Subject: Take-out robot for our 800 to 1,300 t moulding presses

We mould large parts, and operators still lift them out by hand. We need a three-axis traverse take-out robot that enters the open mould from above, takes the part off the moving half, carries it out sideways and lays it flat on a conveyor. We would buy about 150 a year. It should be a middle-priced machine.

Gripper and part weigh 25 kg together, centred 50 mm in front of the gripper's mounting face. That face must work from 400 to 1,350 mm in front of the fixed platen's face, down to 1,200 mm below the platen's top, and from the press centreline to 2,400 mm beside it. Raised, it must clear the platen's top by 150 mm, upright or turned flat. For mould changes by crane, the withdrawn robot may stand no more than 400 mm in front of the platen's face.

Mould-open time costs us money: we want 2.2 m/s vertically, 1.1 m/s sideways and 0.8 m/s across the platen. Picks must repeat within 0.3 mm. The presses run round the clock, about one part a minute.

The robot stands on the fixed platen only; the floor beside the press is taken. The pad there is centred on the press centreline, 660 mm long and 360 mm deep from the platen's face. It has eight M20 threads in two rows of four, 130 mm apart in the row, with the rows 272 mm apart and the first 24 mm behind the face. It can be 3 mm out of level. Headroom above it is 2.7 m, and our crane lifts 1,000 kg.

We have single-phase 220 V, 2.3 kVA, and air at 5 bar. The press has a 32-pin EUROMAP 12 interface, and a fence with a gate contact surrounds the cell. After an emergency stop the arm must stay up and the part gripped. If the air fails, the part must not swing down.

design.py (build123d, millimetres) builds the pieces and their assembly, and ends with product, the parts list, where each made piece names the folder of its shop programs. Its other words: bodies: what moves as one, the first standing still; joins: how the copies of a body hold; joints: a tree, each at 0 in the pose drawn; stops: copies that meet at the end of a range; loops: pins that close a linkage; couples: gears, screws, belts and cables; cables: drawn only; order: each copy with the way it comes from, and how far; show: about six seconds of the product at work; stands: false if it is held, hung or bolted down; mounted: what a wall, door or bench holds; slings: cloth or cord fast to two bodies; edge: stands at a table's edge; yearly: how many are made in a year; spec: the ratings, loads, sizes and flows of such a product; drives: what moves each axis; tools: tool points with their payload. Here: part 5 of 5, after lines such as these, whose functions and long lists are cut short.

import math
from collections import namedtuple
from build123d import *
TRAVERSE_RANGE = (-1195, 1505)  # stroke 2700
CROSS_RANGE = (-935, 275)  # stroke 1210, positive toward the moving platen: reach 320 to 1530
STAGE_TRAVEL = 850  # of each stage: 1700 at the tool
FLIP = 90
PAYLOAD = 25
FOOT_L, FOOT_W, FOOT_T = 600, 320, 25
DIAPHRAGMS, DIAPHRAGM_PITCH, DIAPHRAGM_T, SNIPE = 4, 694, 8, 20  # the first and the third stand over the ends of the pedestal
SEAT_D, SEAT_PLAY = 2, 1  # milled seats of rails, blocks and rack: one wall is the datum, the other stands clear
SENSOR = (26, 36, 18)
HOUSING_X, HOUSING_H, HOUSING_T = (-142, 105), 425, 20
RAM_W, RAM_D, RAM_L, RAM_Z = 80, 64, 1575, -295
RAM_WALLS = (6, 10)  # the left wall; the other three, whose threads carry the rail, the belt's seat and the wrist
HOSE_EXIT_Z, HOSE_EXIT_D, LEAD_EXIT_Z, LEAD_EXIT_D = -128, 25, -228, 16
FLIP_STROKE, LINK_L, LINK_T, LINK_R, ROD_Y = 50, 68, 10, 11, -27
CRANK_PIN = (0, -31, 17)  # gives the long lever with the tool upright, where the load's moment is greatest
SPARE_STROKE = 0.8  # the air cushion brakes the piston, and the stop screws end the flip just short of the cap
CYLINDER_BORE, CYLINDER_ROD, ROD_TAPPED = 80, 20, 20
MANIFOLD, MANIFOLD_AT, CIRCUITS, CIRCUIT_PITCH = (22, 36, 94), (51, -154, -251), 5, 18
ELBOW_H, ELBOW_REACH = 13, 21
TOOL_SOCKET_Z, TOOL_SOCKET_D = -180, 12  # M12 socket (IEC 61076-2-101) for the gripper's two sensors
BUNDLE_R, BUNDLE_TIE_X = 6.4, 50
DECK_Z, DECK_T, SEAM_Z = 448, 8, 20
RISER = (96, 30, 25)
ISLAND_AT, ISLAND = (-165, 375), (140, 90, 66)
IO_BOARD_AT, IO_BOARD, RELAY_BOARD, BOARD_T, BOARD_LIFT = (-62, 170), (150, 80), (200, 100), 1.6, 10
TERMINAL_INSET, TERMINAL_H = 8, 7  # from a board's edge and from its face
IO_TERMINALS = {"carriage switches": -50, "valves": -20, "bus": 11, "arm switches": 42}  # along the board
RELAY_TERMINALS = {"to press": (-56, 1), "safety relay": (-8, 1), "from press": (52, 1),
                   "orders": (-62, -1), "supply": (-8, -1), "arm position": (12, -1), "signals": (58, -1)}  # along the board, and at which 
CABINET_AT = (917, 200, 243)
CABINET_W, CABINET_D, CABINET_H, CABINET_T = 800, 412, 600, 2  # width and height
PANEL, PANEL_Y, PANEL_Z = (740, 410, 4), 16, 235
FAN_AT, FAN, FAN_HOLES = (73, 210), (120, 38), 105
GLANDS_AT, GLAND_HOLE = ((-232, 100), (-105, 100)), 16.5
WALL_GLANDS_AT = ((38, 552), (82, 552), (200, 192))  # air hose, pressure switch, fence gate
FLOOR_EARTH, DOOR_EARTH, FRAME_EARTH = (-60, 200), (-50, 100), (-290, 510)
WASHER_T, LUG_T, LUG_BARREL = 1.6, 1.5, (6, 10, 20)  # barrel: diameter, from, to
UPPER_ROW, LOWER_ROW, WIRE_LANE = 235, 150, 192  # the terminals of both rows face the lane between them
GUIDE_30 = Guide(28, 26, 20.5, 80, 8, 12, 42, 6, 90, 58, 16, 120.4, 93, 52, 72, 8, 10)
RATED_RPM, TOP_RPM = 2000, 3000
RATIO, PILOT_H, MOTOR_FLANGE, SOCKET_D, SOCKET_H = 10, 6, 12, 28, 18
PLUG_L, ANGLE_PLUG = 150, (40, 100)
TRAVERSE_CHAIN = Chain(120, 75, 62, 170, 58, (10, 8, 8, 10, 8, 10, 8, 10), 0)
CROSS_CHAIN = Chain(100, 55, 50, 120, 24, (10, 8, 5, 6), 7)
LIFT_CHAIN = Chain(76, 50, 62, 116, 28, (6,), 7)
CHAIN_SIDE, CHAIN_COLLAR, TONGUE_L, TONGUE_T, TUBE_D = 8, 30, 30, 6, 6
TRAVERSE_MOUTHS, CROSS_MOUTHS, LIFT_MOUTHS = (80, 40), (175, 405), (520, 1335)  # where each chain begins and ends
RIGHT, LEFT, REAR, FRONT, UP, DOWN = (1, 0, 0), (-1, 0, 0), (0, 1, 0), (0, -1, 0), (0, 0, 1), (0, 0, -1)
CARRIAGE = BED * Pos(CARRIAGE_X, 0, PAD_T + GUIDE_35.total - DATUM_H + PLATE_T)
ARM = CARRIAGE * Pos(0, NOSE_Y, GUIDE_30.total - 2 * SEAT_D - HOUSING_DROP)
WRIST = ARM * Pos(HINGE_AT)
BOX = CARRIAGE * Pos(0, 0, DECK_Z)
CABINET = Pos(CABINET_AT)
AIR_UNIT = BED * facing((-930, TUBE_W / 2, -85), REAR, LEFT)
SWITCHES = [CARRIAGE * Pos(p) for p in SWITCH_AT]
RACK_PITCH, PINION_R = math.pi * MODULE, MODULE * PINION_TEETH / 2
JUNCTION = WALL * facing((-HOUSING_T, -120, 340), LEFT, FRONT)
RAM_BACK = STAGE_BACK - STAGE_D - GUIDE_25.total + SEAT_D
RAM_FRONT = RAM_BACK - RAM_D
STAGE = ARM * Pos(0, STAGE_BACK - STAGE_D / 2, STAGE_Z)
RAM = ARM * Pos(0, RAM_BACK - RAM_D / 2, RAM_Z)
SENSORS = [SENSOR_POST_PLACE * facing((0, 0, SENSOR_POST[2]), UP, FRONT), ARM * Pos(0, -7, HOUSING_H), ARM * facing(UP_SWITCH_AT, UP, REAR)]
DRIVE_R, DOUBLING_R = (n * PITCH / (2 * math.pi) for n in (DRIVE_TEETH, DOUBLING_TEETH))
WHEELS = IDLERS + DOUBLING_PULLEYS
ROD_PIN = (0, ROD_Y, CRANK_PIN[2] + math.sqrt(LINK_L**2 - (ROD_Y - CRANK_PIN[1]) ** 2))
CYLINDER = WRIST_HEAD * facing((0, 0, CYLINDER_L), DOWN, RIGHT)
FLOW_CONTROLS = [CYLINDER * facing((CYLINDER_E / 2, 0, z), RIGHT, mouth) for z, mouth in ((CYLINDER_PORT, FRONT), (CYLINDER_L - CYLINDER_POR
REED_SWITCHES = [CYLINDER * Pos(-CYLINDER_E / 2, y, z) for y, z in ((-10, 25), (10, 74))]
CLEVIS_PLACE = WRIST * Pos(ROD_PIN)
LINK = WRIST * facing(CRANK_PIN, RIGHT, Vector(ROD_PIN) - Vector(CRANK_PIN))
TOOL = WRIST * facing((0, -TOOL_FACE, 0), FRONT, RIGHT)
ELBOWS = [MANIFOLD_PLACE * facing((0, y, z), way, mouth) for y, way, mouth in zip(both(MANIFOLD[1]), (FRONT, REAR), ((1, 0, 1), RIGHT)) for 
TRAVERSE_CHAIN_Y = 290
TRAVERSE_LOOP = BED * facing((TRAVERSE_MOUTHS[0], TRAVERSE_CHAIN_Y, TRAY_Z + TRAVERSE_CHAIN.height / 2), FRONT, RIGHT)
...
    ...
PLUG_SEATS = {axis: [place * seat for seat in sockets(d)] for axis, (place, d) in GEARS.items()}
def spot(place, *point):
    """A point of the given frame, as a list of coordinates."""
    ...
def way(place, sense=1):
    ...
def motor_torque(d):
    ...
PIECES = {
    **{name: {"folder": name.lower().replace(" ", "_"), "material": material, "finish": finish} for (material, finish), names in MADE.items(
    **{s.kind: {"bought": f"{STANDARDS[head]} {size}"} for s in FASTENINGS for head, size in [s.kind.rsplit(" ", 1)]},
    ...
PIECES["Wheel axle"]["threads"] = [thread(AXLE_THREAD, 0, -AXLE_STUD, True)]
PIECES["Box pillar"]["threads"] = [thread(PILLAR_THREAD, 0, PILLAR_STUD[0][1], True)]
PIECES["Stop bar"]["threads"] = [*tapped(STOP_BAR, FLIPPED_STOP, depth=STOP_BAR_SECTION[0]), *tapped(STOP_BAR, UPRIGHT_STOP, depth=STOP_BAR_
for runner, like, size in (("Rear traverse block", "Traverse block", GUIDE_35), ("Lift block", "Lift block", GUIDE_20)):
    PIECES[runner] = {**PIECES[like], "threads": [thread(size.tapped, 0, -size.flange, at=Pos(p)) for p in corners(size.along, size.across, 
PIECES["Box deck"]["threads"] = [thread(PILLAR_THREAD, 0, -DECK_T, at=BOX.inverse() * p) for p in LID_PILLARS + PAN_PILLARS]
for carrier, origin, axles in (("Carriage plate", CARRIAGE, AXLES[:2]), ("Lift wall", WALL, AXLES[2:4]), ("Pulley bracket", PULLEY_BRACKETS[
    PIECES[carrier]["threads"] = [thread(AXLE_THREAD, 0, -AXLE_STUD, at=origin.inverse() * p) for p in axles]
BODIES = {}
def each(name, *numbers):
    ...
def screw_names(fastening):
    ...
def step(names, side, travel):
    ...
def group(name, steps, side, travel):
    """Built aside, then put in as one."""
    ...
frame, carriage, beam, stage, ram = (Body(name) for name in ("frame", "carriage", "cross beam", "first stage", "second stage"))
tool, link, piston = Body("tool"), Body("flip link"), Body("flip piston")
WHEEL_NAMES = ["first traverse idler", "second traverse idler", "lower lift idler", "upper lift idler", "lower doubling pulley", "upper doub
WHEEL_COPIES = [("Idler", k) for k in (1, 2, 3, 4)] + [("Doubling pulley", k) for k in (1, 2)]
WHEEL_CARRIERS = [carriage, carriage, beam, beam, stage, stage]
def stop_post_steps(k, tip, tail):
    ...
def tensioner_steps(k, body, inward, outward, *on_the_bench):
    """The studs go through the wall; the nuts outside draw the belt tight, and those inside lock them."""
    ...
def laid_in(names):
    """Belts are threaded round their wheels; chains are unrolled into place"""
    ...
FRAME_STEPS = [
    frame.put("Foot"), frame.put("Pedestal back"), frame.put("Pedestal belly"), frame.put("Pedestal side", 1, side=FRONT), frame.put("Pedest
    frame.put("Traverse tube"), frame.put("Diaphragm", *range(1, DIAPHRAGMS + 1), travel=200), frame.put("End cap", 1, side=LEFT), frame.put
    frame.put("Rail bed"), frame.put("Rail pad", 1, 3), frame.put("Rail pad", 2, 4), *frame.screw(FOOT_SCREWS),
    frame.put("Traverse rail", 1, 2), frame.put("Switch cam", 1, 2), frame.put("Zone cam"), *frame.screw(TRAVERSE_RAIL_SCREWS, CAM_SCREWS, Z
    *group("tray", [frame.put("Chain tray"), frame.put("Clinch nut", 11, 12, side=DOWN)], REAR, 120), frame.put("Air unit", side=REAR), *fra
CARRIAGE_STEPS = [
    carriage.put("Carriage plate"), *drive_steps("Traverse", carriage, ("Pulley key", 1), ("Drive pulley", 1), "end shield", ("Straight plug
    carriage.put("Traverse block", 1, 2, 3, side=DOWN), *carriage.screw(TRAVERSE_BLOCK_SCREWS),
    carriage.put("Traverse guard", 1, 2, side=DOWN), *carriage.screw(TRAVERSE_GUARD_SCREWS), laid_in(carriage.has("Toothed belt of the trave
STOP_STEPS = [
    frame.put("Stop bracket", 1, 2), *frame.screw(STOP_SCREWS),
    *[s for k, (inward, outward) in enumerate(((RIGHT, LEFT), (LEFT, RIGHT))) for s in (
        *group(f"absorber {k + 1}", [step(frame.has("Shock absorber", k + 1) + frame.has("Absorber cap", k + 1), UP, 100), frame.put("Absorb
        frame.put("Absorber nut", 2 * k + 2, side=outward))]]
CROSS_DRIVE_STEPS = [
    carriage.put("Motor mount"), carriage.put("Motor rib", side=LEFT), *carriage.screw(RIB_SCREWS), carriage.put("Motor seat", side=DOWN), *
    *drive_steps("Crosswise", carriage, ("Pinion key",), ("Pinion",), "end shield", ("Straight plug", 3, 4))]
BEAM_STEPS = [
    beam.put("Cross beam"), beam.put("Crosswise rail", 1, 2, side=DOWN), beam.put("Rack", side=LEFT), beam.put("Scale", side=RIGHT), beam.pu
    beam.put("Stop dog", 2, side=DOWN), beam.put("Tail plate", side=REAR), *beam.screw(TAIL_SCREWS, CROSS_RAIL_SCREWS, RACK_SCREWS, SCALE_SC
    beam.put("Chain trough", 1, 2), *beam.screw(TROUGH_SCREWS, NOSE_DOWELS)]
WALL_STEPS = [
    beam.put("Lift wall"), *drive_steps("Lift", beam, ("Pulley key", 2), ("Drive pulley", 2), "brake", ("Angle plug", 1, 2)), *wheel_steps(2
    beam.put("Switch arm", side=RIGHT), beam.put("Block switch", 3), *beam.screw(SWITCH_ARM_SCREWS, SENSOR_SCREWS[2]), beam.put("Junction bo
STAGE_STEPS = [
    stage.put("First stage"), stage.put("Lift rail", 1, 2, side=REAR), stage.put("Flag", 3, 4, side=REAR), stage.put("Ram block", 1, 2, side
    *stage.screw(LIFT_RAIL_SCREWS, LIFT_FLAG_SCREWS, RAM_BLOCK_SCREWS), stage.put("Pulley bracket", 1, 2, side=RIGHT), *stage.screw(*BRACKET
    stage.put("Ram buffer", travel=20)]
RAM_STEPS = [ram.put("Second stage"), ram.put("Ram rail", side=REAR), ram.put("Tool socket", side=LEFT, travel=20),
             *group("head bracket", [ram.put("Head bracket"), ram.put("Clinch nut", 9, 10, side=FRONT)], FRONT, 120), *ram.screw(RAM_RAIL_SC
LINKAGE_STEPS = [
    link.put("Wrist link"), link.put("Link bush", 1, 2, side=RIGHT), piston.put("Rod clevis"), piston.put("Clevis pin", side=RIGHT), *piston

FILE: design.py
WRIST_STEPS = [
    step(ram.has("Flip cylinder") + piston.has("Flip piston rod"), UP, 100), *piston.screw(ROD_SCREW), ram.put("Wrist head", side=DOWN), *ram.screw(CYLINDER_SCREWS),
    *group("linkage", LINKAGE_STEPS, DOWN, 60), ram.put("Guide shoe", side=FRONT), *ram.screw(SHOE_SCREWS), tool.put("Crank pin", side=RIGHT),
    *[s for k, side in ((1, LEFT), (2, RIGHT)) for s in (
        *group(f"crank {k}", [tool.put("Wrist crank", k), tool.put("Hinge bush", k, side=side), tool.put("Rest button", k, side=DOWN, travel=20)], side, 120), ram.put("Wrist fork", k, side=side))],
    ram.put("Stop bar", side=REAR), *ram.screw(*FORK_SCREWS, *STOP_BAR_DOWELS, *STOP_BAR_SCREWS), ram.put("Hinge pin", side=RIGHT), ram.put("Hinge circlip", side=LEFT, travel=10),
    *ram.screw(HINGE_SCREW, UPRIGHT_STOP, FLIPPED_STOP), ram.put("Lock nut", 7, side=DOWN, travel=30), ram.put("Lock nut", 8, side=REAR, travel=30),
    ram.put("Wrist hanger", side=FRONT), *ram.screw(HEAD_SCREWS), tool.put("Tool plate", side=FRONT), *tool.screw(TOOL_SCREWS),
    ram.put("Flow control", 1, 2, side=RIGHT), ram.put("Reed switch", 1, 2, side=LEFT)]
LIFT_STEPS = [
    *STAGE_STEPS, beam.put("Lift block", 2, 4, side=DOWN, travel=500), beam.put("Lift block", 1, 3, side=DOWN, travel=200), beam.put("Nose plate", side=REAR), *beam.screw(LIFT_BLOCK_SCREWS)]
ARM_STEPS = [
    *group("first stage", LIFT_STEPS, FRONT, 120), *beam.screw(NOSE_SCREWS), *group("second stage", RAM_STEPS, UP, 1750),
    ram.put("Ram seat", side=RIGHT), ram.put("Switch cam", 3, side=LEFT), *ram.screw(RAM_SEAT_SCREWS, UP_CAM_SCREWS),
    *group("cheek", [beam.put("Housing cheek"), beam.put("Cheek seat", side=FRONT), beam.put("Stop block"), *beam.screw(CHEEK_SEAT_SCREWS, STOP_BLOCK_SCREWS)], RIGHT, 120),
    *beam.screw(CHEEK_DOWELS, CHEEK_SCREWS), beam.put("Nose tie"), *beam.screw(TIE_SCREW, TIE_FOOT_SCREWS), beam.put("Block switch", 2, side=REAR), *beam.screw(SENSOR_SCREWS[1]),
    beam.put("Lift guard", side=FRONT), *beam.screw(LIFT_GUARD_SCREWS),
    *group("lift drive", WALL_STEPS, LEFT, 120), *beam.screw(WALL_DOWELS, WALL_SCREWS),
    *group("lower end plate", [stage.put("End plate"), stage.put("Lift buffer"), stage.put("Belt anchor", side=DOWN), *stage.screw(ANCHOR_SCREWS)], DOWN, 320),
    *group("upper end plate", [stage.put("End plate", 2), stage.put("Lift buffer", 2, side=DOWN)], UP, 320), *stage.screw(*END_SCREWS, *JACK_SCREWS)]
BELT_STEPS = [
    # The traverse belt came in with the carriage; each end is clamped with its tensioner in hand, where a driver reaches the screws
    *[s for k, ways in ((1, (RIGHT, LEFT)), (2, (LEFT, RIGHT))) for s in tensioner_steps(k, frame, *ways, frame.put("Wide clamp", k, side=REAR), *frame.screw(WIDE_CLAMP_SCREWS[k - 1]))],
    *tensioner_steps(3, stage, DOWN, UP), laid_in(beam.has("Toothed belt of the lift")),
    stage.put("Wide clamp", 3, 4, side=REAR), *stage.screw(*WIDE_CLAMP_SCREWS[2:]),
    laid_in(stage.has("Toothed belt of the telescope")), beam.put("Narrow clamp", 1, side=RIGHT), ram.put("Narrow clamp", 2, side=RIGHT),
    *beam.screw(NARROW_CLAMP_SCREWS[0]), *ram.screw(NARROW_CLAMP_SCREWS[1]),
    stage.put("Column cover", side=RIGHT), *stage.screw(*COLUMN_SCREWS), beam.put("Drive cover", side=FRONT), *beam.screw(*HOOD_SCREWS)]
DECK_STEPS = [
    carriage.put("Box deck"), carriage.put("Box pillar", 1, 2, 3), carriage.put("Brim spacer", 1, 2), carriage.put("Box pillar", 4, 5, 6, side=DOWN), carriage.put("Box pan", side=DOWN, travel=200),
    carriage.put("Floor grommet", 1, 2, side=DOWN, travel=20), carriage.put("Wall grommet", 1, 2, side=RIGHT, travel=20),
    carriage.put("Valve island"), carriage.put("Board spacer", 1, 2, 3, 4), carriage.put("IO board"), *carriage.screw(PAN_SCREWS, ISLAND_SCREWS, IO_BOARD_SCREWS)]
CHAIN_STEPS = [
    *group("chain guide", [beam.put("Chain guide"), beam.put("Clinch nut", 7, 8, side=REAR)], UP, 120), *beam.screw(GUIDE_SCREWS), carriage.put("Chain riser", 1, 2),
    laid_in(frame.has("Energy chain of the traverse")), laid_in(beam.has("Energy chain of the cross beam") + beam.has("Air tubes inside the cross beam chain")),
    laid_in(beam.has("Energy chain of the lift") + beam.has("Air tubes inside the lift chain")),
    *frame.screw(TRAY_CHAIN_SCREWS, room=150), *beam.screw(BEAM_CHAIN_SCREWS, LIFT_CHAIN_SCREWS[0]), *carriage.screw(*RISER_SCREWS), *ram.screw(LIFT_CHAIN_SCREWS[1])]
PANEL_STEPS = [
    frame.put("Mounting panel"), *[frame.put(name, side=REAR, travel=200) for name in UNITS], frame.put("Board spacer", 5, 6, 7, 8, side=REAR, travel=200),
    frame.put("Relay board", side=REAR, travel=200), *frame.screw(*UNIT_SCREWS.values(), RELAY_BOARD_SCREWS)]
CABINET_STEPS = [
    frame.put("Cabinet shell"), frame.put("Clinch nut", *range(1, 7), side=FRONT, travel=20), frame.put("Clinch standoff", 1, 2, 3, 4, side=FRONT),
    frame.put("Earth stud", side=DOWN), *group("left wall", [frame.put("Cabinet left wall"), frame.put("Small clinch nut", *range(9, 13), side=RIGHT)], LEFT, 120),
    *group("right wall", [frame.put("Cabinet right wall"), frame.put("Small clinch nut", *range(1, 9), side=LEFT)], RIGHT, 120),
    frame.put("Door jamb", 1, 2, side=REAR), frame.put("Vent filter", side=LEFT, travel=30), frame.put("Earth lug"), frame.put("Earth lock washer"), frame.put("Earth nut"),
    frame.put("Main switch", side=LEFT), step(frame.has("Stop station") + frame.has("Stop button"), LEFT, 120), frame.put("Press socket", side=LEFT), *frame.screw(*CONTROL_SCREWS, room=100),
    frame.put("Gland", 1, 2, side=DOWN), frame.put("Gland", 3, 4, 5, side=LEFT), frame.put("Gland nut", 1, 2, travel=20), frame.put("Gland nut", 3, 4, 5, side=RIGHT, travel=20),
    *group("panel", PANEL_STEPS, REAR, 420), *frame.screw(PANEL_SCREWS), frame.put("Fan", travel=40), frame.put("Fan filter", side=DOWN),
    frame.put("Vent hood", side=RIGHT), frame.put("Cable transit", side=RIGHT), *frame.screw(FAN_SCREWS, VENT_SCREWS, TRANSIT_SCREWS)]
DOOR_STEPS = [frame.put("Cabinet door"), frame.put("Earth stud", 2, side=REAR), *[frame.put(f"Earth {part}", 2, side=FRONT) for part in ("lug", "lock washer", "nut")],
              frame.put("Small clinch nut", *range(13, 17), side=FRONT), frame.put("Door gasket", side=FRONT)]

ORDER = [
    *FRAME_STEPS, carriage.put("Rear traverse block", 1, 2, 3, side=RIGHT, travel=2250), *group("carriage", CARRIAGE_STEPS, RIGHT, 2250), *carriage.screw(*REAR_BLOCK_SCREWS), *STOP_STEPS,
    *stop_post_steps(1, FRONT, REAR), *stop_post_steps(2, REAR, FRONT), carriage.put("Crosswise block", 1, 2, 3, 4), *carriage.screw(STOP_POST_DOWELS, STOP_POST_SCREWS, CROSS_BLOCK_SCREWS),
    carriage.put("Sensor post"), *carriage.screw(SENSOR_POST_SCREWS), carriage.put("Block switch", 1), *carriage.screw(SENSOR_SCREWS[0]), carriage.put("Barrel switch", 1, 2, travel=90),
    *group("cross beam", BEAM_STEPS, REAR, 1500), beam.put("Stop dog", 1, side=DOWN), *beam.screw(DOG_DOWELS[0], DOG_SCREWS[0]),
    carriage.put("Mesh shim"), *group("crosswise drive", CROSS_DRIVE_STEPS, LEFT, 150), *carriage.screw(SEAT_DOWELS, SEAT_SCREWS), *ARM_STEPS, *BELT_STEPS,
    ram.put("Hose grommet", side=RIGHT, travel=20), ram.put("Lead grommet", side=LEFT, travel=20),
    ram.put("Hanger keeper", side=FRONT), *ram.screw(KEEPER_SCREWS), *group("wrist", WRIST_STEPS, FRONT, 200), *ram.screw(HANGER_SCREWS),
    *group("manifold", [ram.put("Air manifold"), ram.put("Elbow", *range(1, 6), side=FRONT), ram.put("Elbow", *range(6, 11), side=REAR)], RIGHT, 120), *ram.screw(MANIFOLD_SCREWS),
    *group("post", [carriage.put("Post foot"), carriage.put("Post tube"), carriage.put("Post cap")], REAR, 300), *carriage.screw(POST_SCREWS),
    *group("valve box", DECK_STEPS, UP, 200), *carriage.screw(DECK_SCREWS),
    *group("cabinet", CABINET_STEPS, REAR, 200), *frame.screw(CABINET_SCREWS),
    frame.put("Earth lug", 3, side=REAR), frame.put("Earth lock washer", 3, side=REAR), *frame.screw(BOND_SCREW), *CHAIN_STEPS,
    carriage.put("Box lid", travel=160), *carriage.screw(LID_SCREWS, BRIM_SCREWS), {"put": ram.has("Cable tie"), "in_place": "tied"},
    *group("door", DOOR_STEPS, REAR, 120), *[step(frame.has("Wall hinge leaf", k) + frame.has("Door hinge leaf", k), REAR, 60) for k in (1, 2)], *frame.screw(*LEAF_SCREWS, DOOR_SCREWS)]

PEDESTAL_PLATES = ["Pedestal back-1", "Pedestal belly-1", *each("Pedestal side", 1, 2)]
JOINS = [
    *[[plate, other, "weld"] for plate in PEDESTAL_PLATES for other in ("Foot-1", "Traverse tube-1")],
    *[[web, side, "weld"] for web in PEDESTAL_PLATES[:2] for side in PEDESTAL_PLATES[2:]],
    *[[copy, "Traverse tube-1", "weld"] for copy in ("End cap-1", "End cap-2", "Rail bed-1", *each("Diaphragm", *range(1, DIAPHRAGMS + 1)))],
    *[[copy, "Rail bed-1", "weld"] for copy in each("Rail pad", 1, 2, 3, 4)],
    *[[copy, "Post tube-1", "weld"] for copy in ("Post foot-1", "Post cap-1")],
    *[[copy, "Cabinet shell-1", "weld"] for copy in ("Cabinet left wall-1", "Cabinet right wall-1")],
    *[[copy, "Cabinet shell-1", "press"] for copy in each("Clinch nut", *range(1, 7)) + each("Clinch standoff", 1, 2, 3, 4) + each("Earth stud")],
    *[[f"Clinch nut-{k}", sheet, "press"] for sheet, nuts in (("Chain guide-1", (7, 8)), ("Head bracket-1", (9, 10)), ("Chain tray-1", (11, 12))) for k in nuts],
    *[[copy, "Cabinet right wall-1", "press"] for copy in each("Small clinch nut", *range(1, 9))],
    *[[copy, "Cabinet left wall-1", "press"] for copy in each("Small clinch nut", *range(9, 13))],
    *[[copy, "Cabinet door-1", "press"] for copy in each("Small clinch nut", *range(13, 17)) + each("Earth stud", 2)],
    ["Door jamb-1", "Cabinet right wall-1", "weld"], ["Door jamb-2", "Cabinet left wall-1", "weld"],
    ["Door gasket-1", "Cabinet door-1", "glue"], ["Vent filter-1", "Cabinet right wall-1", "glue"],
    *[[pin, holder, "press"] for holder, sets in (("Carriage plate-1", (SEAT_DOWELS, STOP_POST_DOWELS)), ("Cross beam-1", (NOSE_DOWELS, *DOG_DOWELS)),
                                                  ("Housing cheek-1", [CHEEK_DOWELS]), ("Nose plate-1", [WALL_DOWELS]), ("Stop bar-1", STOP_BAR_DOWELS))
      for s in sets for pin in screw_names(s)],
    *[[copy, "Box pan-1", "snap"] for copy in each("Floor grommet", 1, 2) + each("Wall grommet", 1, 2)],
    *[[copy, "Second stage-1", "snap"] for copy in ("Hose grommet-1", "Lead grommet-1")],
    *[[f"Bearing outer ring-{2 * k + n}", *each(*wheel), "press"] for k, wheel in enumerate(WHEEL_COPIES) for n in (1, 2)],
    *[[f"Axle circlip-{k}", f"Wheel axle-{k}", "snap"] for k in range(1, 7)],
    ["Hinge circlip-1", "Hinge pin-1", "snap"],
    *[[f"Neck plug-{k + 1}", f"{axis} gearbox neck-1", "press"] for k, axis in enumerate(GEARS)],
    *[[plug, f"{axis} motor {part}-1", "press"] for axis, plugs in zip(GEARS, (each("Straight plug", 1, 2), each("Straight plug", 3, 4), each("Angle plug", 1, 2)))
      for plug, part in zip(plugs, ("case", "encoder"))],  # pushed on and held by a threaded coupling ring
    *[[f"{part}-{k}", f"Wrist crank-{k}", "press"] for part in ("Hinge bush", "Rest button") for k in (1, 2)],
    *[["Crank pin-1", f"Wrist crank-{k}", "press"] for k in (1, 2)],  # and captive between the forks
    *[[f"Link bush-{k}", "Wrist link-1", "press"] for k in (1, 2)],
    *[[f"Reed switch-{k}", "Flip cylinder-1", "press"] for k in (1, 2)],  # each slides in a groove and is clamped by a screw of its own
    ["Clevis pin-1", "Rod clevis-1", "press"]]


# ---------------------------------------------------------------- joints and drives
def joint(name, kind, on, moves, at, axis, span=None):
    return {"name": name, "type": kind, "on": on.name, "moves": moves, "at": spot(at), "axis": list(axis), **({"range": list(span)} if span else {})}


DRIVE_BODIES = {"Traverse": carriage, "Crosswise": carriage, "Lift": beam}
JOINTS = [
    joint("traverse", "slide", frame, carriage.name, CARRIAGE, RIGHT, TRAVERSE_RANGE),
    joint("crosswise", "slide", carriage, beam.name, CARRIAGE * Pos(0, 0, GUIDE_30.total - SEAT_D), FRONT, CROSS_RANGE),
    joint("lift", "slide", beam, stage.name, STAGE, DOWN, (0, STAGE_TRAVEL)),
    joint("telescope", "slide", stage, ram.name, RAM, DOWN, (0, STAGE_TRAVEL)),
    joint("wrist", "hinge", ram, tool.name, WRIST, RIGHT, (0, FLIP)),
    joint("flip link", "hinge", tool, link.name, LINK, RIGHT),
    joint("flip piston", "slide", ram, piston.name, CYLINDER, DOWN, (-SPARE_STROKE, FLIP_STROKE - SPARE_STROKE)),
    *[joint(f"{axis.lower()} {part}", "hinge", DRIVE_BODIES[axis], f"{axis.lower()} {part}", place, way(place, -1)) for axis, (place, _) in GEARS.items() for part in ("output", "rotor")],
    *[joint(name, "hinge", carrier, name, place, way(place, -1)) for name, carrier, place in zip(WHEEL_NAMES, WHEEL_CARRIERS, WHEELS)]]
COUPLES = [
    {"follows": "traverse output", "drive": "traverse", "ratio": math.degrees(1 / DRIVE_R), "between": ["Drive pulley-1", "Wide clamp-1"], "belt": "Toothed belt of the traverse-1"},
    {"follows": "crosswise output", "drive": "crosswise", "ratio": math.degrees(1 / PINION_R), "between": ["Pinion-1", "Rack-1"]},
    {"follows": "lift output", "drive": "lift", "ratio": math.degrees(1 / DRIVE_R), "between": ["Drive pulley-2", "Wide clamp-3"], "belt": "Toothed belt of the lift-1"},
    {"follows": "telescope", "drive": "lift", "ratio": 1, "between": ["Narrow clamp-2", "Narrow clamp-1"], "belt": "Toothed belt of the telescope-1"},
    {"follows": "upper doubling pulley", "drive": "lower doubling pulley", "between": ["Doubling pulley-2", "Doubling pulley-1"], "belt": "Toothed belt of the telescope-1"},
    *[{"follows": f"{axis.lower()} rotor", "drive": f"{axis.lower()} output", "ratio": RATIO, "between": [f"{axis} gearbox input-1", f"{axis} gearbox output-1"], "unit": True} for axis in GEARS]]


def servo(axis, wheel_r, limit=math.inf):
    """At a slide, behind a gearbox of 95 % efficiency. The rated force holds up to the motor's rated speed, and falls to two thirds at its top speed."""
    speed = TOP_RPM / 60 / RATIO * 2 * math.pi * wheel_r
    force = 0.95 * RATIO * motor_torque(GEARS[axis][1]) * 1000 / wheel_r
    return {"joint": axis.lower(), "by": [f"{axis} motor stator-1", f"{axis} motor rotor-1"], "rated": round(force), "peak": round(min(3 * force, limit)), "speed": round(speed), "brake": axis == "Lift"}


BELT_PULL = 2300  # what the teeth of a drive belt bear; the amplifiers' torque limits are set to it
FLIP_LEVER = Vector(CRANK_PIN).cross(Vector(ROD_PIN)).length / LINK_L
FLIP_TORQUE = round(0.49 * math.pi * (CYLINDER_BORE**2 - CYLINDER_ROD**2) / 4 * FLIP_LEVER / 1000)  # 0.49 MPa on the rod side with the tool upright; 49 N m with it facing down
DRIVES = [servo("Traverse", DRIVE_R, BELT_PULL), servo("Crosswise", PINION_R), servo("Lift", DRIVE_R, BELT_PULL),
          {"joint": "wrist", "by": ["Flip cylinder-1", "Flip piston rod-1"], "rated": FLIP_TORQUE, "peak": FLIP_TORQUE, "speed": 120}]


# ---------------------------------------------------------------- cables and tubes
LEAD, AIR, EARTH = "black rubber", "#2b8fe0 plastic", "#7fae2a plastic"


def cable(body, origin, d, *points, finish=LEAD, radius=None):
    """A cable through the corners given in the frame at origin, each rounded to the bend radius."""
    path, radius = [Vector(spot(origin, *p)) for p in points], radius or 3.3 * d
    legs = [(b - a).normalized() for a, b in zip(path, path[1:])]
    through = [(path[0], legs[0])]
    for corner, before, after in zip(path[1:], legs, legs[1:]):
        reach = radius * math.tan(math.radians(before.get_angle(after)) / 2)
        through += [(corner - before * reach, before), (corner + after * reach, after)]
    through.append((path[-1], legs[-1]))
    return {"d": d, "finish": finish, "through": [[body.name, [round(v, 2) for v in p], [round(v, 4) for v in heading]] for p, heading in through]}


def seen_from(origin, place, *point):
    return tuple(spot(origin.inverse() * place, *point))


def terminal(name, aside, depth):
    """From a unit's terminal out to the wiring lane."""
    u = UNITS[name]
    return [(u.x + aside, depth, u.row), (u.x + aside, depth, WIRE_LANE)]


def board_terminal(name, depth):
    along, edge = RELAY_TERMINALS[name]
    x, z = RELAY_BOARD_AT[0] - along, RELAY_BOARD_AT[1] + edge * (RELAY_BOARD[1] / 2 - TERMINAL_INSET)
    return [(x, PANEL_Y + PANEL[2] + BOARD_LIFT + BOARD_T + TERMINAL_H, z), (x, depth, z), (x, depth, WIRE_LANE)]


def control_terminal(k, aside, depth):
    (y, z), x = CONTROLS_AT[k], -CABINET_W / 2
    return [(x, y + aside, z), (x + 30, y + aside, z), (x + 50, depth, WIRE_LANE)]


def wire(d, start, end, **style):
    points = start + end[::-1]
    return cable(frame, CABINET, d, *[p for p in points if points.count(p) == 1], **style)


def gland_way(k):
    return [(*GLANDS_AT[k], -23), (*GLANDS_AT[k], WIRE_LANE)]


def earth_lug(k, *way):
    """Out of a lug's barrel, and on through the given (y, z)."""
    start = [seen_from(CABINET, EARTH_LUGS[k], along, 0, LUG_BARREL[0] / 2) for along in (LUG_BARREL[1] + 2, 36)]
    return start + [(start[0][0], *p) for p in way]


TRAVERSE_LANES = [TRAVERSE_CHAIN_Y - lane for lane in lanes(TRAVERSE_CHAIN)]
FEEDS = [("Crosswise amplifier", -10), ("Crosswise amplifier", 10), ("Controller", 0), ("Traverse amplifier", -15), ("Traverse amplifier", 15), None, ("Lift amplifier", -15), ("Lift amplifier", 15)]

MOUTH_X, _, MOUTH_Z = seen_from(CABINET, TRAVERSE_LOOP)
BUS_LANE, AIR_LANE = (TRAVERSE_LANES[k] - CABINET_AT[1] for k in (2, 5))
PENDANT_WAY = [gland_way(1)[0], (*GLANDS_AT[1], 25), (-94, 100, 52), (-94, 100, WIRE_LANE)]
CABINET_CABLES = [
    wire(10, gland_way(0), [(-CABINET_W / 2, CONTROLS_AT[0][0] + 8, WIRE_LANE)]),
    wire(7, control_terminal(0, -8, 75), terminal("Circuit breaker", -4, 75)),
    wire(7, terminal("Circuit breaker", 8, 45), terminal("Mains filter", -18, 45)),
    wire(7, terminal("Mains filter", 10, 58), terminal("Second contactor", -10, 58)),
    wire(7, terminal("Second contactor", 10, 86), terminal("Contactor", -5, 86)),
    wire(6, terminal("Mains filter", 20, 75), terminal("Power supply", -15, 75)),
    wire(7, terminal("Contactor", 10, 35), terminal("Traverse amplifier", -22, 35)),
    wire(7, terminal("Traverse amplifier", 15, 35), terminal("Crosswise amplifier", -15, 35)),
    wire(7, terminal("Crosswise amplifier", 15, 35), terminal("Lift amplifier", -22, 35)),
    wire(6, terminal("Lift amplifier", 15, 60), terminal("Braking resistor", 15, 60)),
    wire(5, terminal("Power supply", 15, 75), terminal("Terminal strip", -40, 75)),
    wire(5, terminal("Terminal strip", 10, 75), terminal("Controller", -20, 75)),
    wire(5, terminal("Terminal strip", -30, 58), terminal("Safety relay", 8, 58)),
    wire(5, terminal("Terminal strip", 40, 58), board_terminal("supply", 58)),
    wire(4, terminal("Terminal strip", 30, 100), [(FAN_AT[0], FAN_AT[1], CABINET_T + FAN[1]), (*FAN_AT, WIRE_LANE)]),
    wire(5, terminal("Safety relay", -8, 46), terminal("Contactor", 0, 46)),
    wire(5, terminal("Safety relay", -8, 66), terminal("Second contactor", 0, 66)),
    wire(8, [(-CABINET_W / 2 - 23, *WALL_GLANDS_AT[2]), (-300, *WALL_GLANDS_AT[2])], terminal("Safety relay", 4, 124)),
    wire(6, control_terminal(1, 0, 122), terminal("Safety relay", -8, 122)),
    wire(5, terminal("Safety relay", 8, 67), board_terminal("safety relay", 67)),
    *[wire(10, [(x, CONTROLS_AT[2][0] + aside, WIRE_LANE) for x in (-CABINET_W / 2, -100)], board_terminal(name, 148)) for name, aside in (("from press", -18), ("to press", 18))],
    wire(7, board_terminal("orders", 90), terminal("Controller", 45, 90)),
    wire(7, board_terminal("signals", 80), terminal("Controller", 35, 80)),
    cable(frame, CABINET, 4, (MOUTH_X, BUS_LANE, MOUTH_Z), (80, BUS_LANE, MOUTH_Z), (80, BUS_LANE, WIRE_LANE), *board_terminal("arm position", BUS_LANE)[::-1]),
    cable(frame, CABINET, 5, seen_from(CABINET, AIR_UNIT, -22, 0, WALL_GLANDS_AT[1][0]), (-55, *WALL_GLANDS_AT[1]), (-55, WALL_GLANDS_AT[1][0], UPPER_ROW + UNITS["Controller"].height)),
    wire(6, terminal("Controller", 50, 135), terminal("Traverse amplifier", -20, 135)),
    wire(6, terminal("Traverse amplifier", 20, 135), terminal("Crosswise amplifier", -12, 135)),
    wire(6, terminal("Crosswise amplifier", 12, 135), terminal("Lift amplifier", -20, 135)),
    cable(frame, CABINET, 8, *PENDANT_WAY, *terminal("Controller", -38, 100)[::-1]),
    cable(frame, CABINET, 5, *PENDANT_WAY, *terminal("Safety relay", -8, 100)[::-1]),
    wire(4, terminal("Terminal strip", -30, 104), earth_lug(0, (FLOOR_EARTH[1] - 36, WIRE_LANE)), finish=EARTH),
    wire(4, terminal("Terminal strip", -20, 104), earth_lug(1, (370, 175), (290, 60), (200, WIRE_LANE)), finish=EARTH),  # with slack to open the door
    wire(4, terminal("Terminal strip", -48, 27), earth_lug(2, (27, 450), (27, WIRE_LANE)), finish=EARTH),
    *[wire(5, terminal("Safety relay", 16, depth), terminal(name, 0, depth))
      for name, depth in (("Controller", 88), ("Traverse amplifier", 114), ("Crosswise amplifier", 121), ("Lift amplifier", 128))],
    wire(4, terminal("Terminal strip", -50, 104), control_terminal(0, 0, 104), finish=EARTH),
    *[cable(frame, CABINET, d, (UNITS[feed[0]].x + feed[1], y - CABINET_AT[1], UPPER_ROW + UNITS[feed[0]].height), (UNITS[feed[0]].x + feed[1], y - CABINET_AT[1], MOUTH_Z),
            (MOUTH_X, y - CABINET_AT[1], MOUTH_Z)) for feed, y, d in zip(FEEDS, TRAVERSE_LANES, TRAVERSE_CHAIN.cables) if feed],
    cable(frame, CABINET, 10, seen_from(CABINET, AIR_UNIT, -32, 0, WALL_GLANDS_AT[0][0]), (-200, *WALL_GLANDS_AT[0]), (-50, AIR_LANE, MOUTH_Z), (MOUTH_X, AIR_LANE, MOUTH_Z), finish=AIR)]

IN_Z, OUT_Z = RISER[2] + TRAVERSE_CHAIN.height / 2, RISER[2] + CROSS_CHAIN.height / 2
BOX_IN = [(TRAVERSE_MOUTHS[1], y, IN_Z) for y in TRAVERSE_LANES]
BOX_OUT = [(x, CROSS_MOUTHS[1], OUT_Z) for x in lanes(CROSS_CHAIN)]
TRAVERSE_PLUGS, CROSS_PLUGS = ([seen_from(BOX, seat, 0, 0, PLUG_L) for seat in PLUG_SEATS[axis]] for axis in ("Traverse", "Crosswise"))
LIFT_PLUGS = [seen_from(ARM, seat, -ANGLE_PLUG[1], 0, ANGLE_PLUG[0]) for seat in PLUG_SEATS["Lift"]]
ON_PLATE = 3 - DECK_Z


def io_terminal(name, z, aside=0):
    x, y = IO_BOARD_AT[0] + IO_TERMINALS[name] + aside, IO_BOARD_AT[1] + IO_BOARD[1] / 2 - TERMINAL_INSET
    return [(x, y, z), (x, y, BOARD_LIFT + BOARD_T + TERMINAL_H)]


def through_deck(k, x, z):
    return [BOX_IN[k], (x, BOX_IN[k][1], IN_Z), (x, BOX_IN[k][1], z)]


def traverse_lead(k, x, outlet, plug):
    return cable(carriage, BOX, TRAVERSE_CHAIN.cables[k], *through_deck(k, x, outlet[1]), (30, *outlet), (plug[0] - 60, *outlet), (plug[0], outlet[0] - 50, plug[2]), plug, radius=45)


def cross_lead(k, x, z, aside, plug):
    drop_x, drop_y = PAN_DROPS[0]
    return cable(carriage, BOX, TRAVERSE_CHAIN.cables[k], *through_deck(k, x, z), (drop_x, 262, z), (drop_x, drop_y + aside, z), (drop_x, drop_y + aside, -200),
                 (plug[0], plug[1] + 70, -290), (plug[0], plug[1] + 70, plug[2]), plug, radius=40)


def lift_jumper(k, out):
    x = BOX_OUT[out][0]
    return cable(carriage, BOX, TRAVERSE_CHAIN.cables[k], BOX_IN[k], (x, BOX_IN[k][1], IN_Z), (x, 320, IN_Z + 22), (x, 385, OUT_Z), BOX_OUT[out])


def switch_lead(k, *start):
    """Along the carriage plate between the two absorbers, up through the pan, and round the post to the board."""
    lane, x, z, (drop_x, drop_y) = 6 * (1 - k), -82 + 7 * k, -38 + 6 * k, PAN_DROPS[1]
    on_plate = [(*p, ON_PLATE) for p in ((start[-1][0], lane), (lane / 2 - 60, lane), (lane / 2 - 115, 58 + lane), (drop_x, 58 + lane))]
    return cable(carriage, BOX, 5, *start, *on_plate, (drop_x, drop_y + lane, -260), (drop_x, drop_y + lane, z), (drop_x, 245, z), (x, 263, z),
                 (x, 263, 40), *io_terminal("carriage switches", 40, -lane))


BARREL_TOPS = [seen_from(BOX, p, 0, 0, 20) for p in SWITCHES]
CROSS_SWITCH = seen_from(BOX, SENSORS[0], 0, 5, SENSOR[2] / 2)
ISLAND_END = ISLAND_AT[0] + ISLAND[0] / 2
CARRIAGE_CABLES = [
    cross_lead(0, -78, -50, 5, CROSS_PLUGS[0]), cross_lead(1, -78, -62, -6, CROSS_PLUGS[1]),
    cable(carriage, BOX, 8, BOX_IN[2], (-62, BOX_IN[2][1], IN_Z), *io_terminal("bus", IN_Z + 20)),
    cable(carriage, BOX, 7, (ISLAND_END - 11, ISLAND_AT[1] - ISLAND[1] / 2, 50), (ISLAND_END - 11, 280, 50), *io_terminal("valves", 50)),
    traverse_lead(3, -45, PAN_OUTLETS[1], TRAVERSE_PLUGS[0]), traverse_lead(4, -30, PAN_OUTLETS[0], TRAVERSE_PLUGS[1]),
    cable(carriage, BOX, 10, BOX_IN[5], (-180, BOX_IN[5][1], IN_Z), (-180, ISLAND_AT[1] - ISLAND[1] / 2, 20), finish=AIR),
    lift_jumper(6, 1), lift_jumper(7, 0),
    *[cable(carriage, BOX, CROSS_CHAIN.cables[k], BOX_OUT[k], (BOX_OUT[k][0], 365, OUT_Z), *io_terminal("arm switches", 40, 8 * k - 20)) for k in (2, 3)],
    *[cable(carriage, BOX, TUBE_D, (ISLAND_END, 380 - 7 * k, 44), (p[0], 380 - 7 * k, OUT_Z), p, finish=AIR) for k, p in enumerate(BOX_OUT[4:])],
    *[switch_lead(k, (x, y, z), (x, y, z + 24), (x, 0.6 * y, z + 24), (x, 0.33 * y, ON_PLATE)) for k, (x, y, z) in zip((2, 0), BARREL_TOPS)],
    switch_lead(1, CROSS_SWITCH, (CROSS_SWITCH[0] + 26, *CROSS_SWITCH[1:]), (CROSS_SWITCH[0] + 26, CROSS_SWITCH[1], ON_PLATE))]

NOSE_IN = [seen_from(ARM, CROSS_LOOP, 0, 0, lane) for lane in lanes(CROSS_CHAIN)]
NOSE_OUT = [seen_from(ARM, LIFT_LOOP, 0, 0, lane) for lane in lanes(LIFT_CHAIN)]
NOSE_Z = NOSE_IN[0][2]
JUNCTION_PORTS = [seen_from(ARM, JUNCTION, -45, y, z) for y in (30, -30) for z in (12, 28)]
LIMIT_PORT, SIGNAL_PORT = (seen_from(ARM, JUNCTION, -20, 55, z) for z in (12, 28))
LIFT_SWITCH, UP_SWITCH = (seen_from(ARM, p, 0, 5, SENSOR[2] / 2) for p in SENSORS[1:])
BEAM_CABLES = [
    *[cable(beam, ARM, d, a, (a[0], y, NOSE_Z), (b[0], y - 50, NOSE_Z), (b[0], -20, b[2]), b) for d, y, a, b in zip(CROSS_CHAIN.cables, (135, 122), NOSE_IN, JUNCTION_PORTS)],
    *[cable(beam, ARM, d, a, (a[0], b[1], a[2]), (a[0], b[1], b[2] - 42), (*b[:2], b[2] - 42), b, radius=36) for d, a, b in zip(CROSS_CHAIN.cables, JUNCTION_PORTS[2:], LIFT_PLUGS)],
    cable(beam, ARM, 5, LIFT_SWITCH, *[(*p, LIFT_SWITCH[2]) for p in ((0, 25), (LIMIT_PORT[0], 25), LIMIT_PORT[:2])], LIMIT_PORT),
    cable(beam, ARM, 5, UP_SWITCH, (HOUSING_X[0] - HOUSING_T, *UP_SWITCH[1:])),
    cable(beam, ARM, 5, SIGNAL_PORT, *[(*p, NOSE_Z + 14) for p in (SIGNAL_PORT[:2], (SIGNAL_PORT[0], 75), (NOSE_IN[2][0], 125))], (NOSE_IN[2][0], 160, NOSE_Z), NOSE_IN[2]),
    *[cable(beam, ARM, TUBE_D, a, (a[0], 155, NOSE_Z), (b[0], 105, NOSE_Z), (*b[:2], NOSE_Z), b, finish=AIR if k else LEAD) for k, (a, b) in enumerate(zip(NOSE_IN[3:], NOSE_OUT))]]

RAM_IN = [(lane, RAM_FRONT + LIFT_CHAIN.height / 2, LIFT_MOUTHS[1]) for lane in lanes(LIFT_CHAIN)]
RAM_Y = RAM_BACK - RAM_D / 2
BUNDLE = [(RAM_Y + r * math.cos(math.radians(a)), HOSE_EXIT_Z + r * math.sin(math.radians(a)))
          for r, a in ((BUNDLE_R, 90), (BUNDLE_R, 150), (0, 0), *[(BUNDLE_R, a) for a in (210, 270, 330, 30)])]


def wrist_tube(mouth, hole, fitting, stand_off):
    """Down inside the second stage, out through its side, and in a bow to a push-in fitting."""
    bow = seen_from(ARM, fitting, ELBOW_REACH + stand_off, 0, ELBOW_H)
    return cable(ram, ARM, TUBE_D, mouth, (*mouth[:2], 0), (mouth[0] - 14, *hole), (max(bow[0], 84), *hole), *([(86, bow[1] + 12, bow[2] + 58)] if fitting in FLOW_CONTROLS else []),
                 bow, seen_from(ARM, fitting, ELBOW_REACH - 6, 0, ELBOW_H), finish=AIR, radius=26)


def reed_lead(switch, aside):
    x, y, z = seen_from(ARM, switch, -4, 0, -13)
    out, low = -112, LEAD_EXIT_Z - 68
    return cable(ram, ARM, 4, RAM_IN[0], (*RAM_IN[0][:2], 0), (-12, RAM_Y + aside, LEAD_EXIT_Z), (out, RAM_Y + aside, LEAD_EXIT_Z), (out, y, low), (x, y, low), (x, y, z), radius=30)


RAM_CABLES = [*[wrist_tube(*tube) for tube in zip(RAM_IN[1:], BUNDLE, ELBOWS[:CIRCUITS] + FLOW_CONTROLS, (50, 43, 36, 29, 22, 20, 24))],
              reed_lead(REED_SWITCHES[0], 2.2), reed_lead(REED_SWITCHES[1], -2.2),
              cable(ram, ARM, 4, RAM_IN[0], (*RAM_IN[0][:2], 0), (-16, RAM_Y, TOOL_SOCKET_Z), (RAM_WALLS[0] - RAM_W / 2, RAM_Y, TOOL_SOCKET_Z))]
CABLES = CABINET_CABLES + CARRIAGE_CABLES + BEAM_CABLES + RAM_CABLES

product = {
    "name": "Three-axis traverse take-out robot",
    "yearly": 150,
    "pieces": PIECES,
    "bodies": BODIES,
    "joins": JOINS,
    "joints": JOINTS,
    "couples": COUPLES,
    "loops": [{"between": [link.name, piston.name], "at": spot(CLEVIS_PLACE), "axis": list(RIGHT)}],
    # The slides' ranges are the controller's; their limit switches and buffers lie beyond them
    "stops": [{"joint": "wrist", "at": 0, "between": ["Rest button-2", *screw_names(UPRIGHT_STOP)]},
              {"joint": "wrist", "at": FLIP, "between": ["Rest button-1", *screw_names(FLIPPED_STOP)]}],
    "slings": [["Energy chain of the traverse-1", frame.name, carriage.name], ["Energy chain of the cross beam-1", beam.name, carriage.name], ["Energy chain of the lift-1", beam.name, ram.name],
               ["Air tubes inside the cross beam chain-1", beam.name, carriage.name], ["Air tubes inside the lift chain-1", beam.name, ram.name],
               ["Toothed belt of the traverse-1", carriage.name, frame.name], ["Toothed belt of the lift-1", beam.name, stage.name]],
    "drives": DRIVES,
    "tools": [{"on": "Tool plate-1", "at": spot(TOOL), "payload_kg": PAYLOAD}],
    # Supply rails
    #   220 V, 10.5 A, 16 A breaker: mains gland > main switch > circuit breaker > mains filter > power supply and contactors.
    #   Earth: terminal strip > a lug each on the cabinet's floor, its door and the traverse beam; each motor's lead has an earth core.
    #   220 V switched, two 25 A contactors in series: > the three amplifiers. The braking resistor hangs on the lift amplifier; the other two have their own inside.
    #   24 V, 6.5 A from the power supply: terminal strip > controller, safety relay, relay board and fan; through the bus cable to the IO board (2 A fuse).
    #   Air, 0.49 MPa: air unit > 10 mm hose in the traverse chain > valve island > seven 6 mm tubes in the other two chains.
    #     The air unit's pressure switch reports to the controller. If the air fails, the island's pilot-operated check valves shut the flip cylinder's air in.
    # Consumers. Inside the three harnessed chains the lines are part of the chain; the cables below join them at its mouths.
    #   Traverse motor and encoder: traverse amplifier (16 A peak) > traverse chain > pan's right wall > straight plugs; 4 x 1.5 mm2 and a screened encoder lead.
    #   Crosswise motor and encoder: crosswise amplifier (9.6 A peak) > traverse chain > pan's floor > straight plugs; likewise.
    #   Lift motor, brake and encoder: lift amplifier (29 A peak, 24 V brake output) > both beams' chains > junction box > angle plugs; 4 x 2.5 + 2 x 0.75 mm2.
    #   Inputs of the IO board: a limit switch for each slide, the zone switch, the arm-up switch, two vacuum switches, two reed switches and the tool socket's two sensors.
    #     The six coils of the valves and ejectors: its outputs. Arm-up and zone also run on cores of their own in the bus cable to two force-guided relays on the relay board.
    #   Safety relay: reads the stop button, the press's stop and guards (relay board), the fence gate (fifth gland), the pendant's stop, enabling switch and reset,
    #     and the contactors' mirror contacts. It orders a quick stop at all three amplifiers, and 0.5 s later cuts their torque, both contactors and the brake's 24 V.
    #     Without power the amplifiers short the motors' windings. The valves keep their supply, and so their grip.
    #   Press: EUROMAP 12 socket > relay board > controller. The mould area is only reported free while the arm is up or outside the press, whatever the controller says.
    #     The robot's emergency stop reaches the press through a force-guided relay on the board, which an output of the safety relay holds in.
    #   The lead of the pendant, which is left out, ends at the second gland.
    "cables": CABLES,
    "order": ORDER,
    "show": [{"move": {"traverse": -1150, "crosswise": -200}, "seconds": 1.45},  # over the mould
             {"move": {"lift": 700}, "seconds": 0.9},
             {"move": {"crosswise": -50}, "seconds": 0.5},  # grip the part
             {"move": {"crosswise": -200}, "seconds": 0.5},  # draw it off
             {"move": {"lift": 0}, "seconds": 1.1},  # gently, with the part upright
             {"move": {"traverse": 250, "crosswise": 0, "wrist": FLIP}, "seconds": 1.75},  # out past the gate
             {"move": {"lift": 600}, "seconds": 0.75},  # lay it down
             {"move": {"lift": 0}, "seconds": 0.9},  # the lift runs alone
             {"move": {"traverse": 0, "wrist": 0}, "seconds": 1.2}],
    "stands": False,
    "mounted": ["Foot-1"],  # on the fixed platen of the press
    "edge": [0, -1, FOOT_W / 2],  # the platen's face: the arm reaches down in front of it
    "spec": {"grams": 900000, "volts": 220, "watts": 2300,
             "loads": [{"on": "Tool plate-1", "newtons": round(9.81 * PAYLOAD), "way": list(DOWN), "at": spot(TOOL)}, {"in": "Air manifold-1", "bar": 8}],
             # The five passages at the wrist, of which two carry vacuum; the valves lie inside the island
             "flows": [{"of": "air", "bar": 5, "in": spot(inlet, 12, 0, ELBOW_H), "out": spot(outlet, 12, 0, ELBOW_H), "bore": 2} for inlet, outlet in zip(ELBOWS, ELBOWS[CIRCUITS:])]},
}
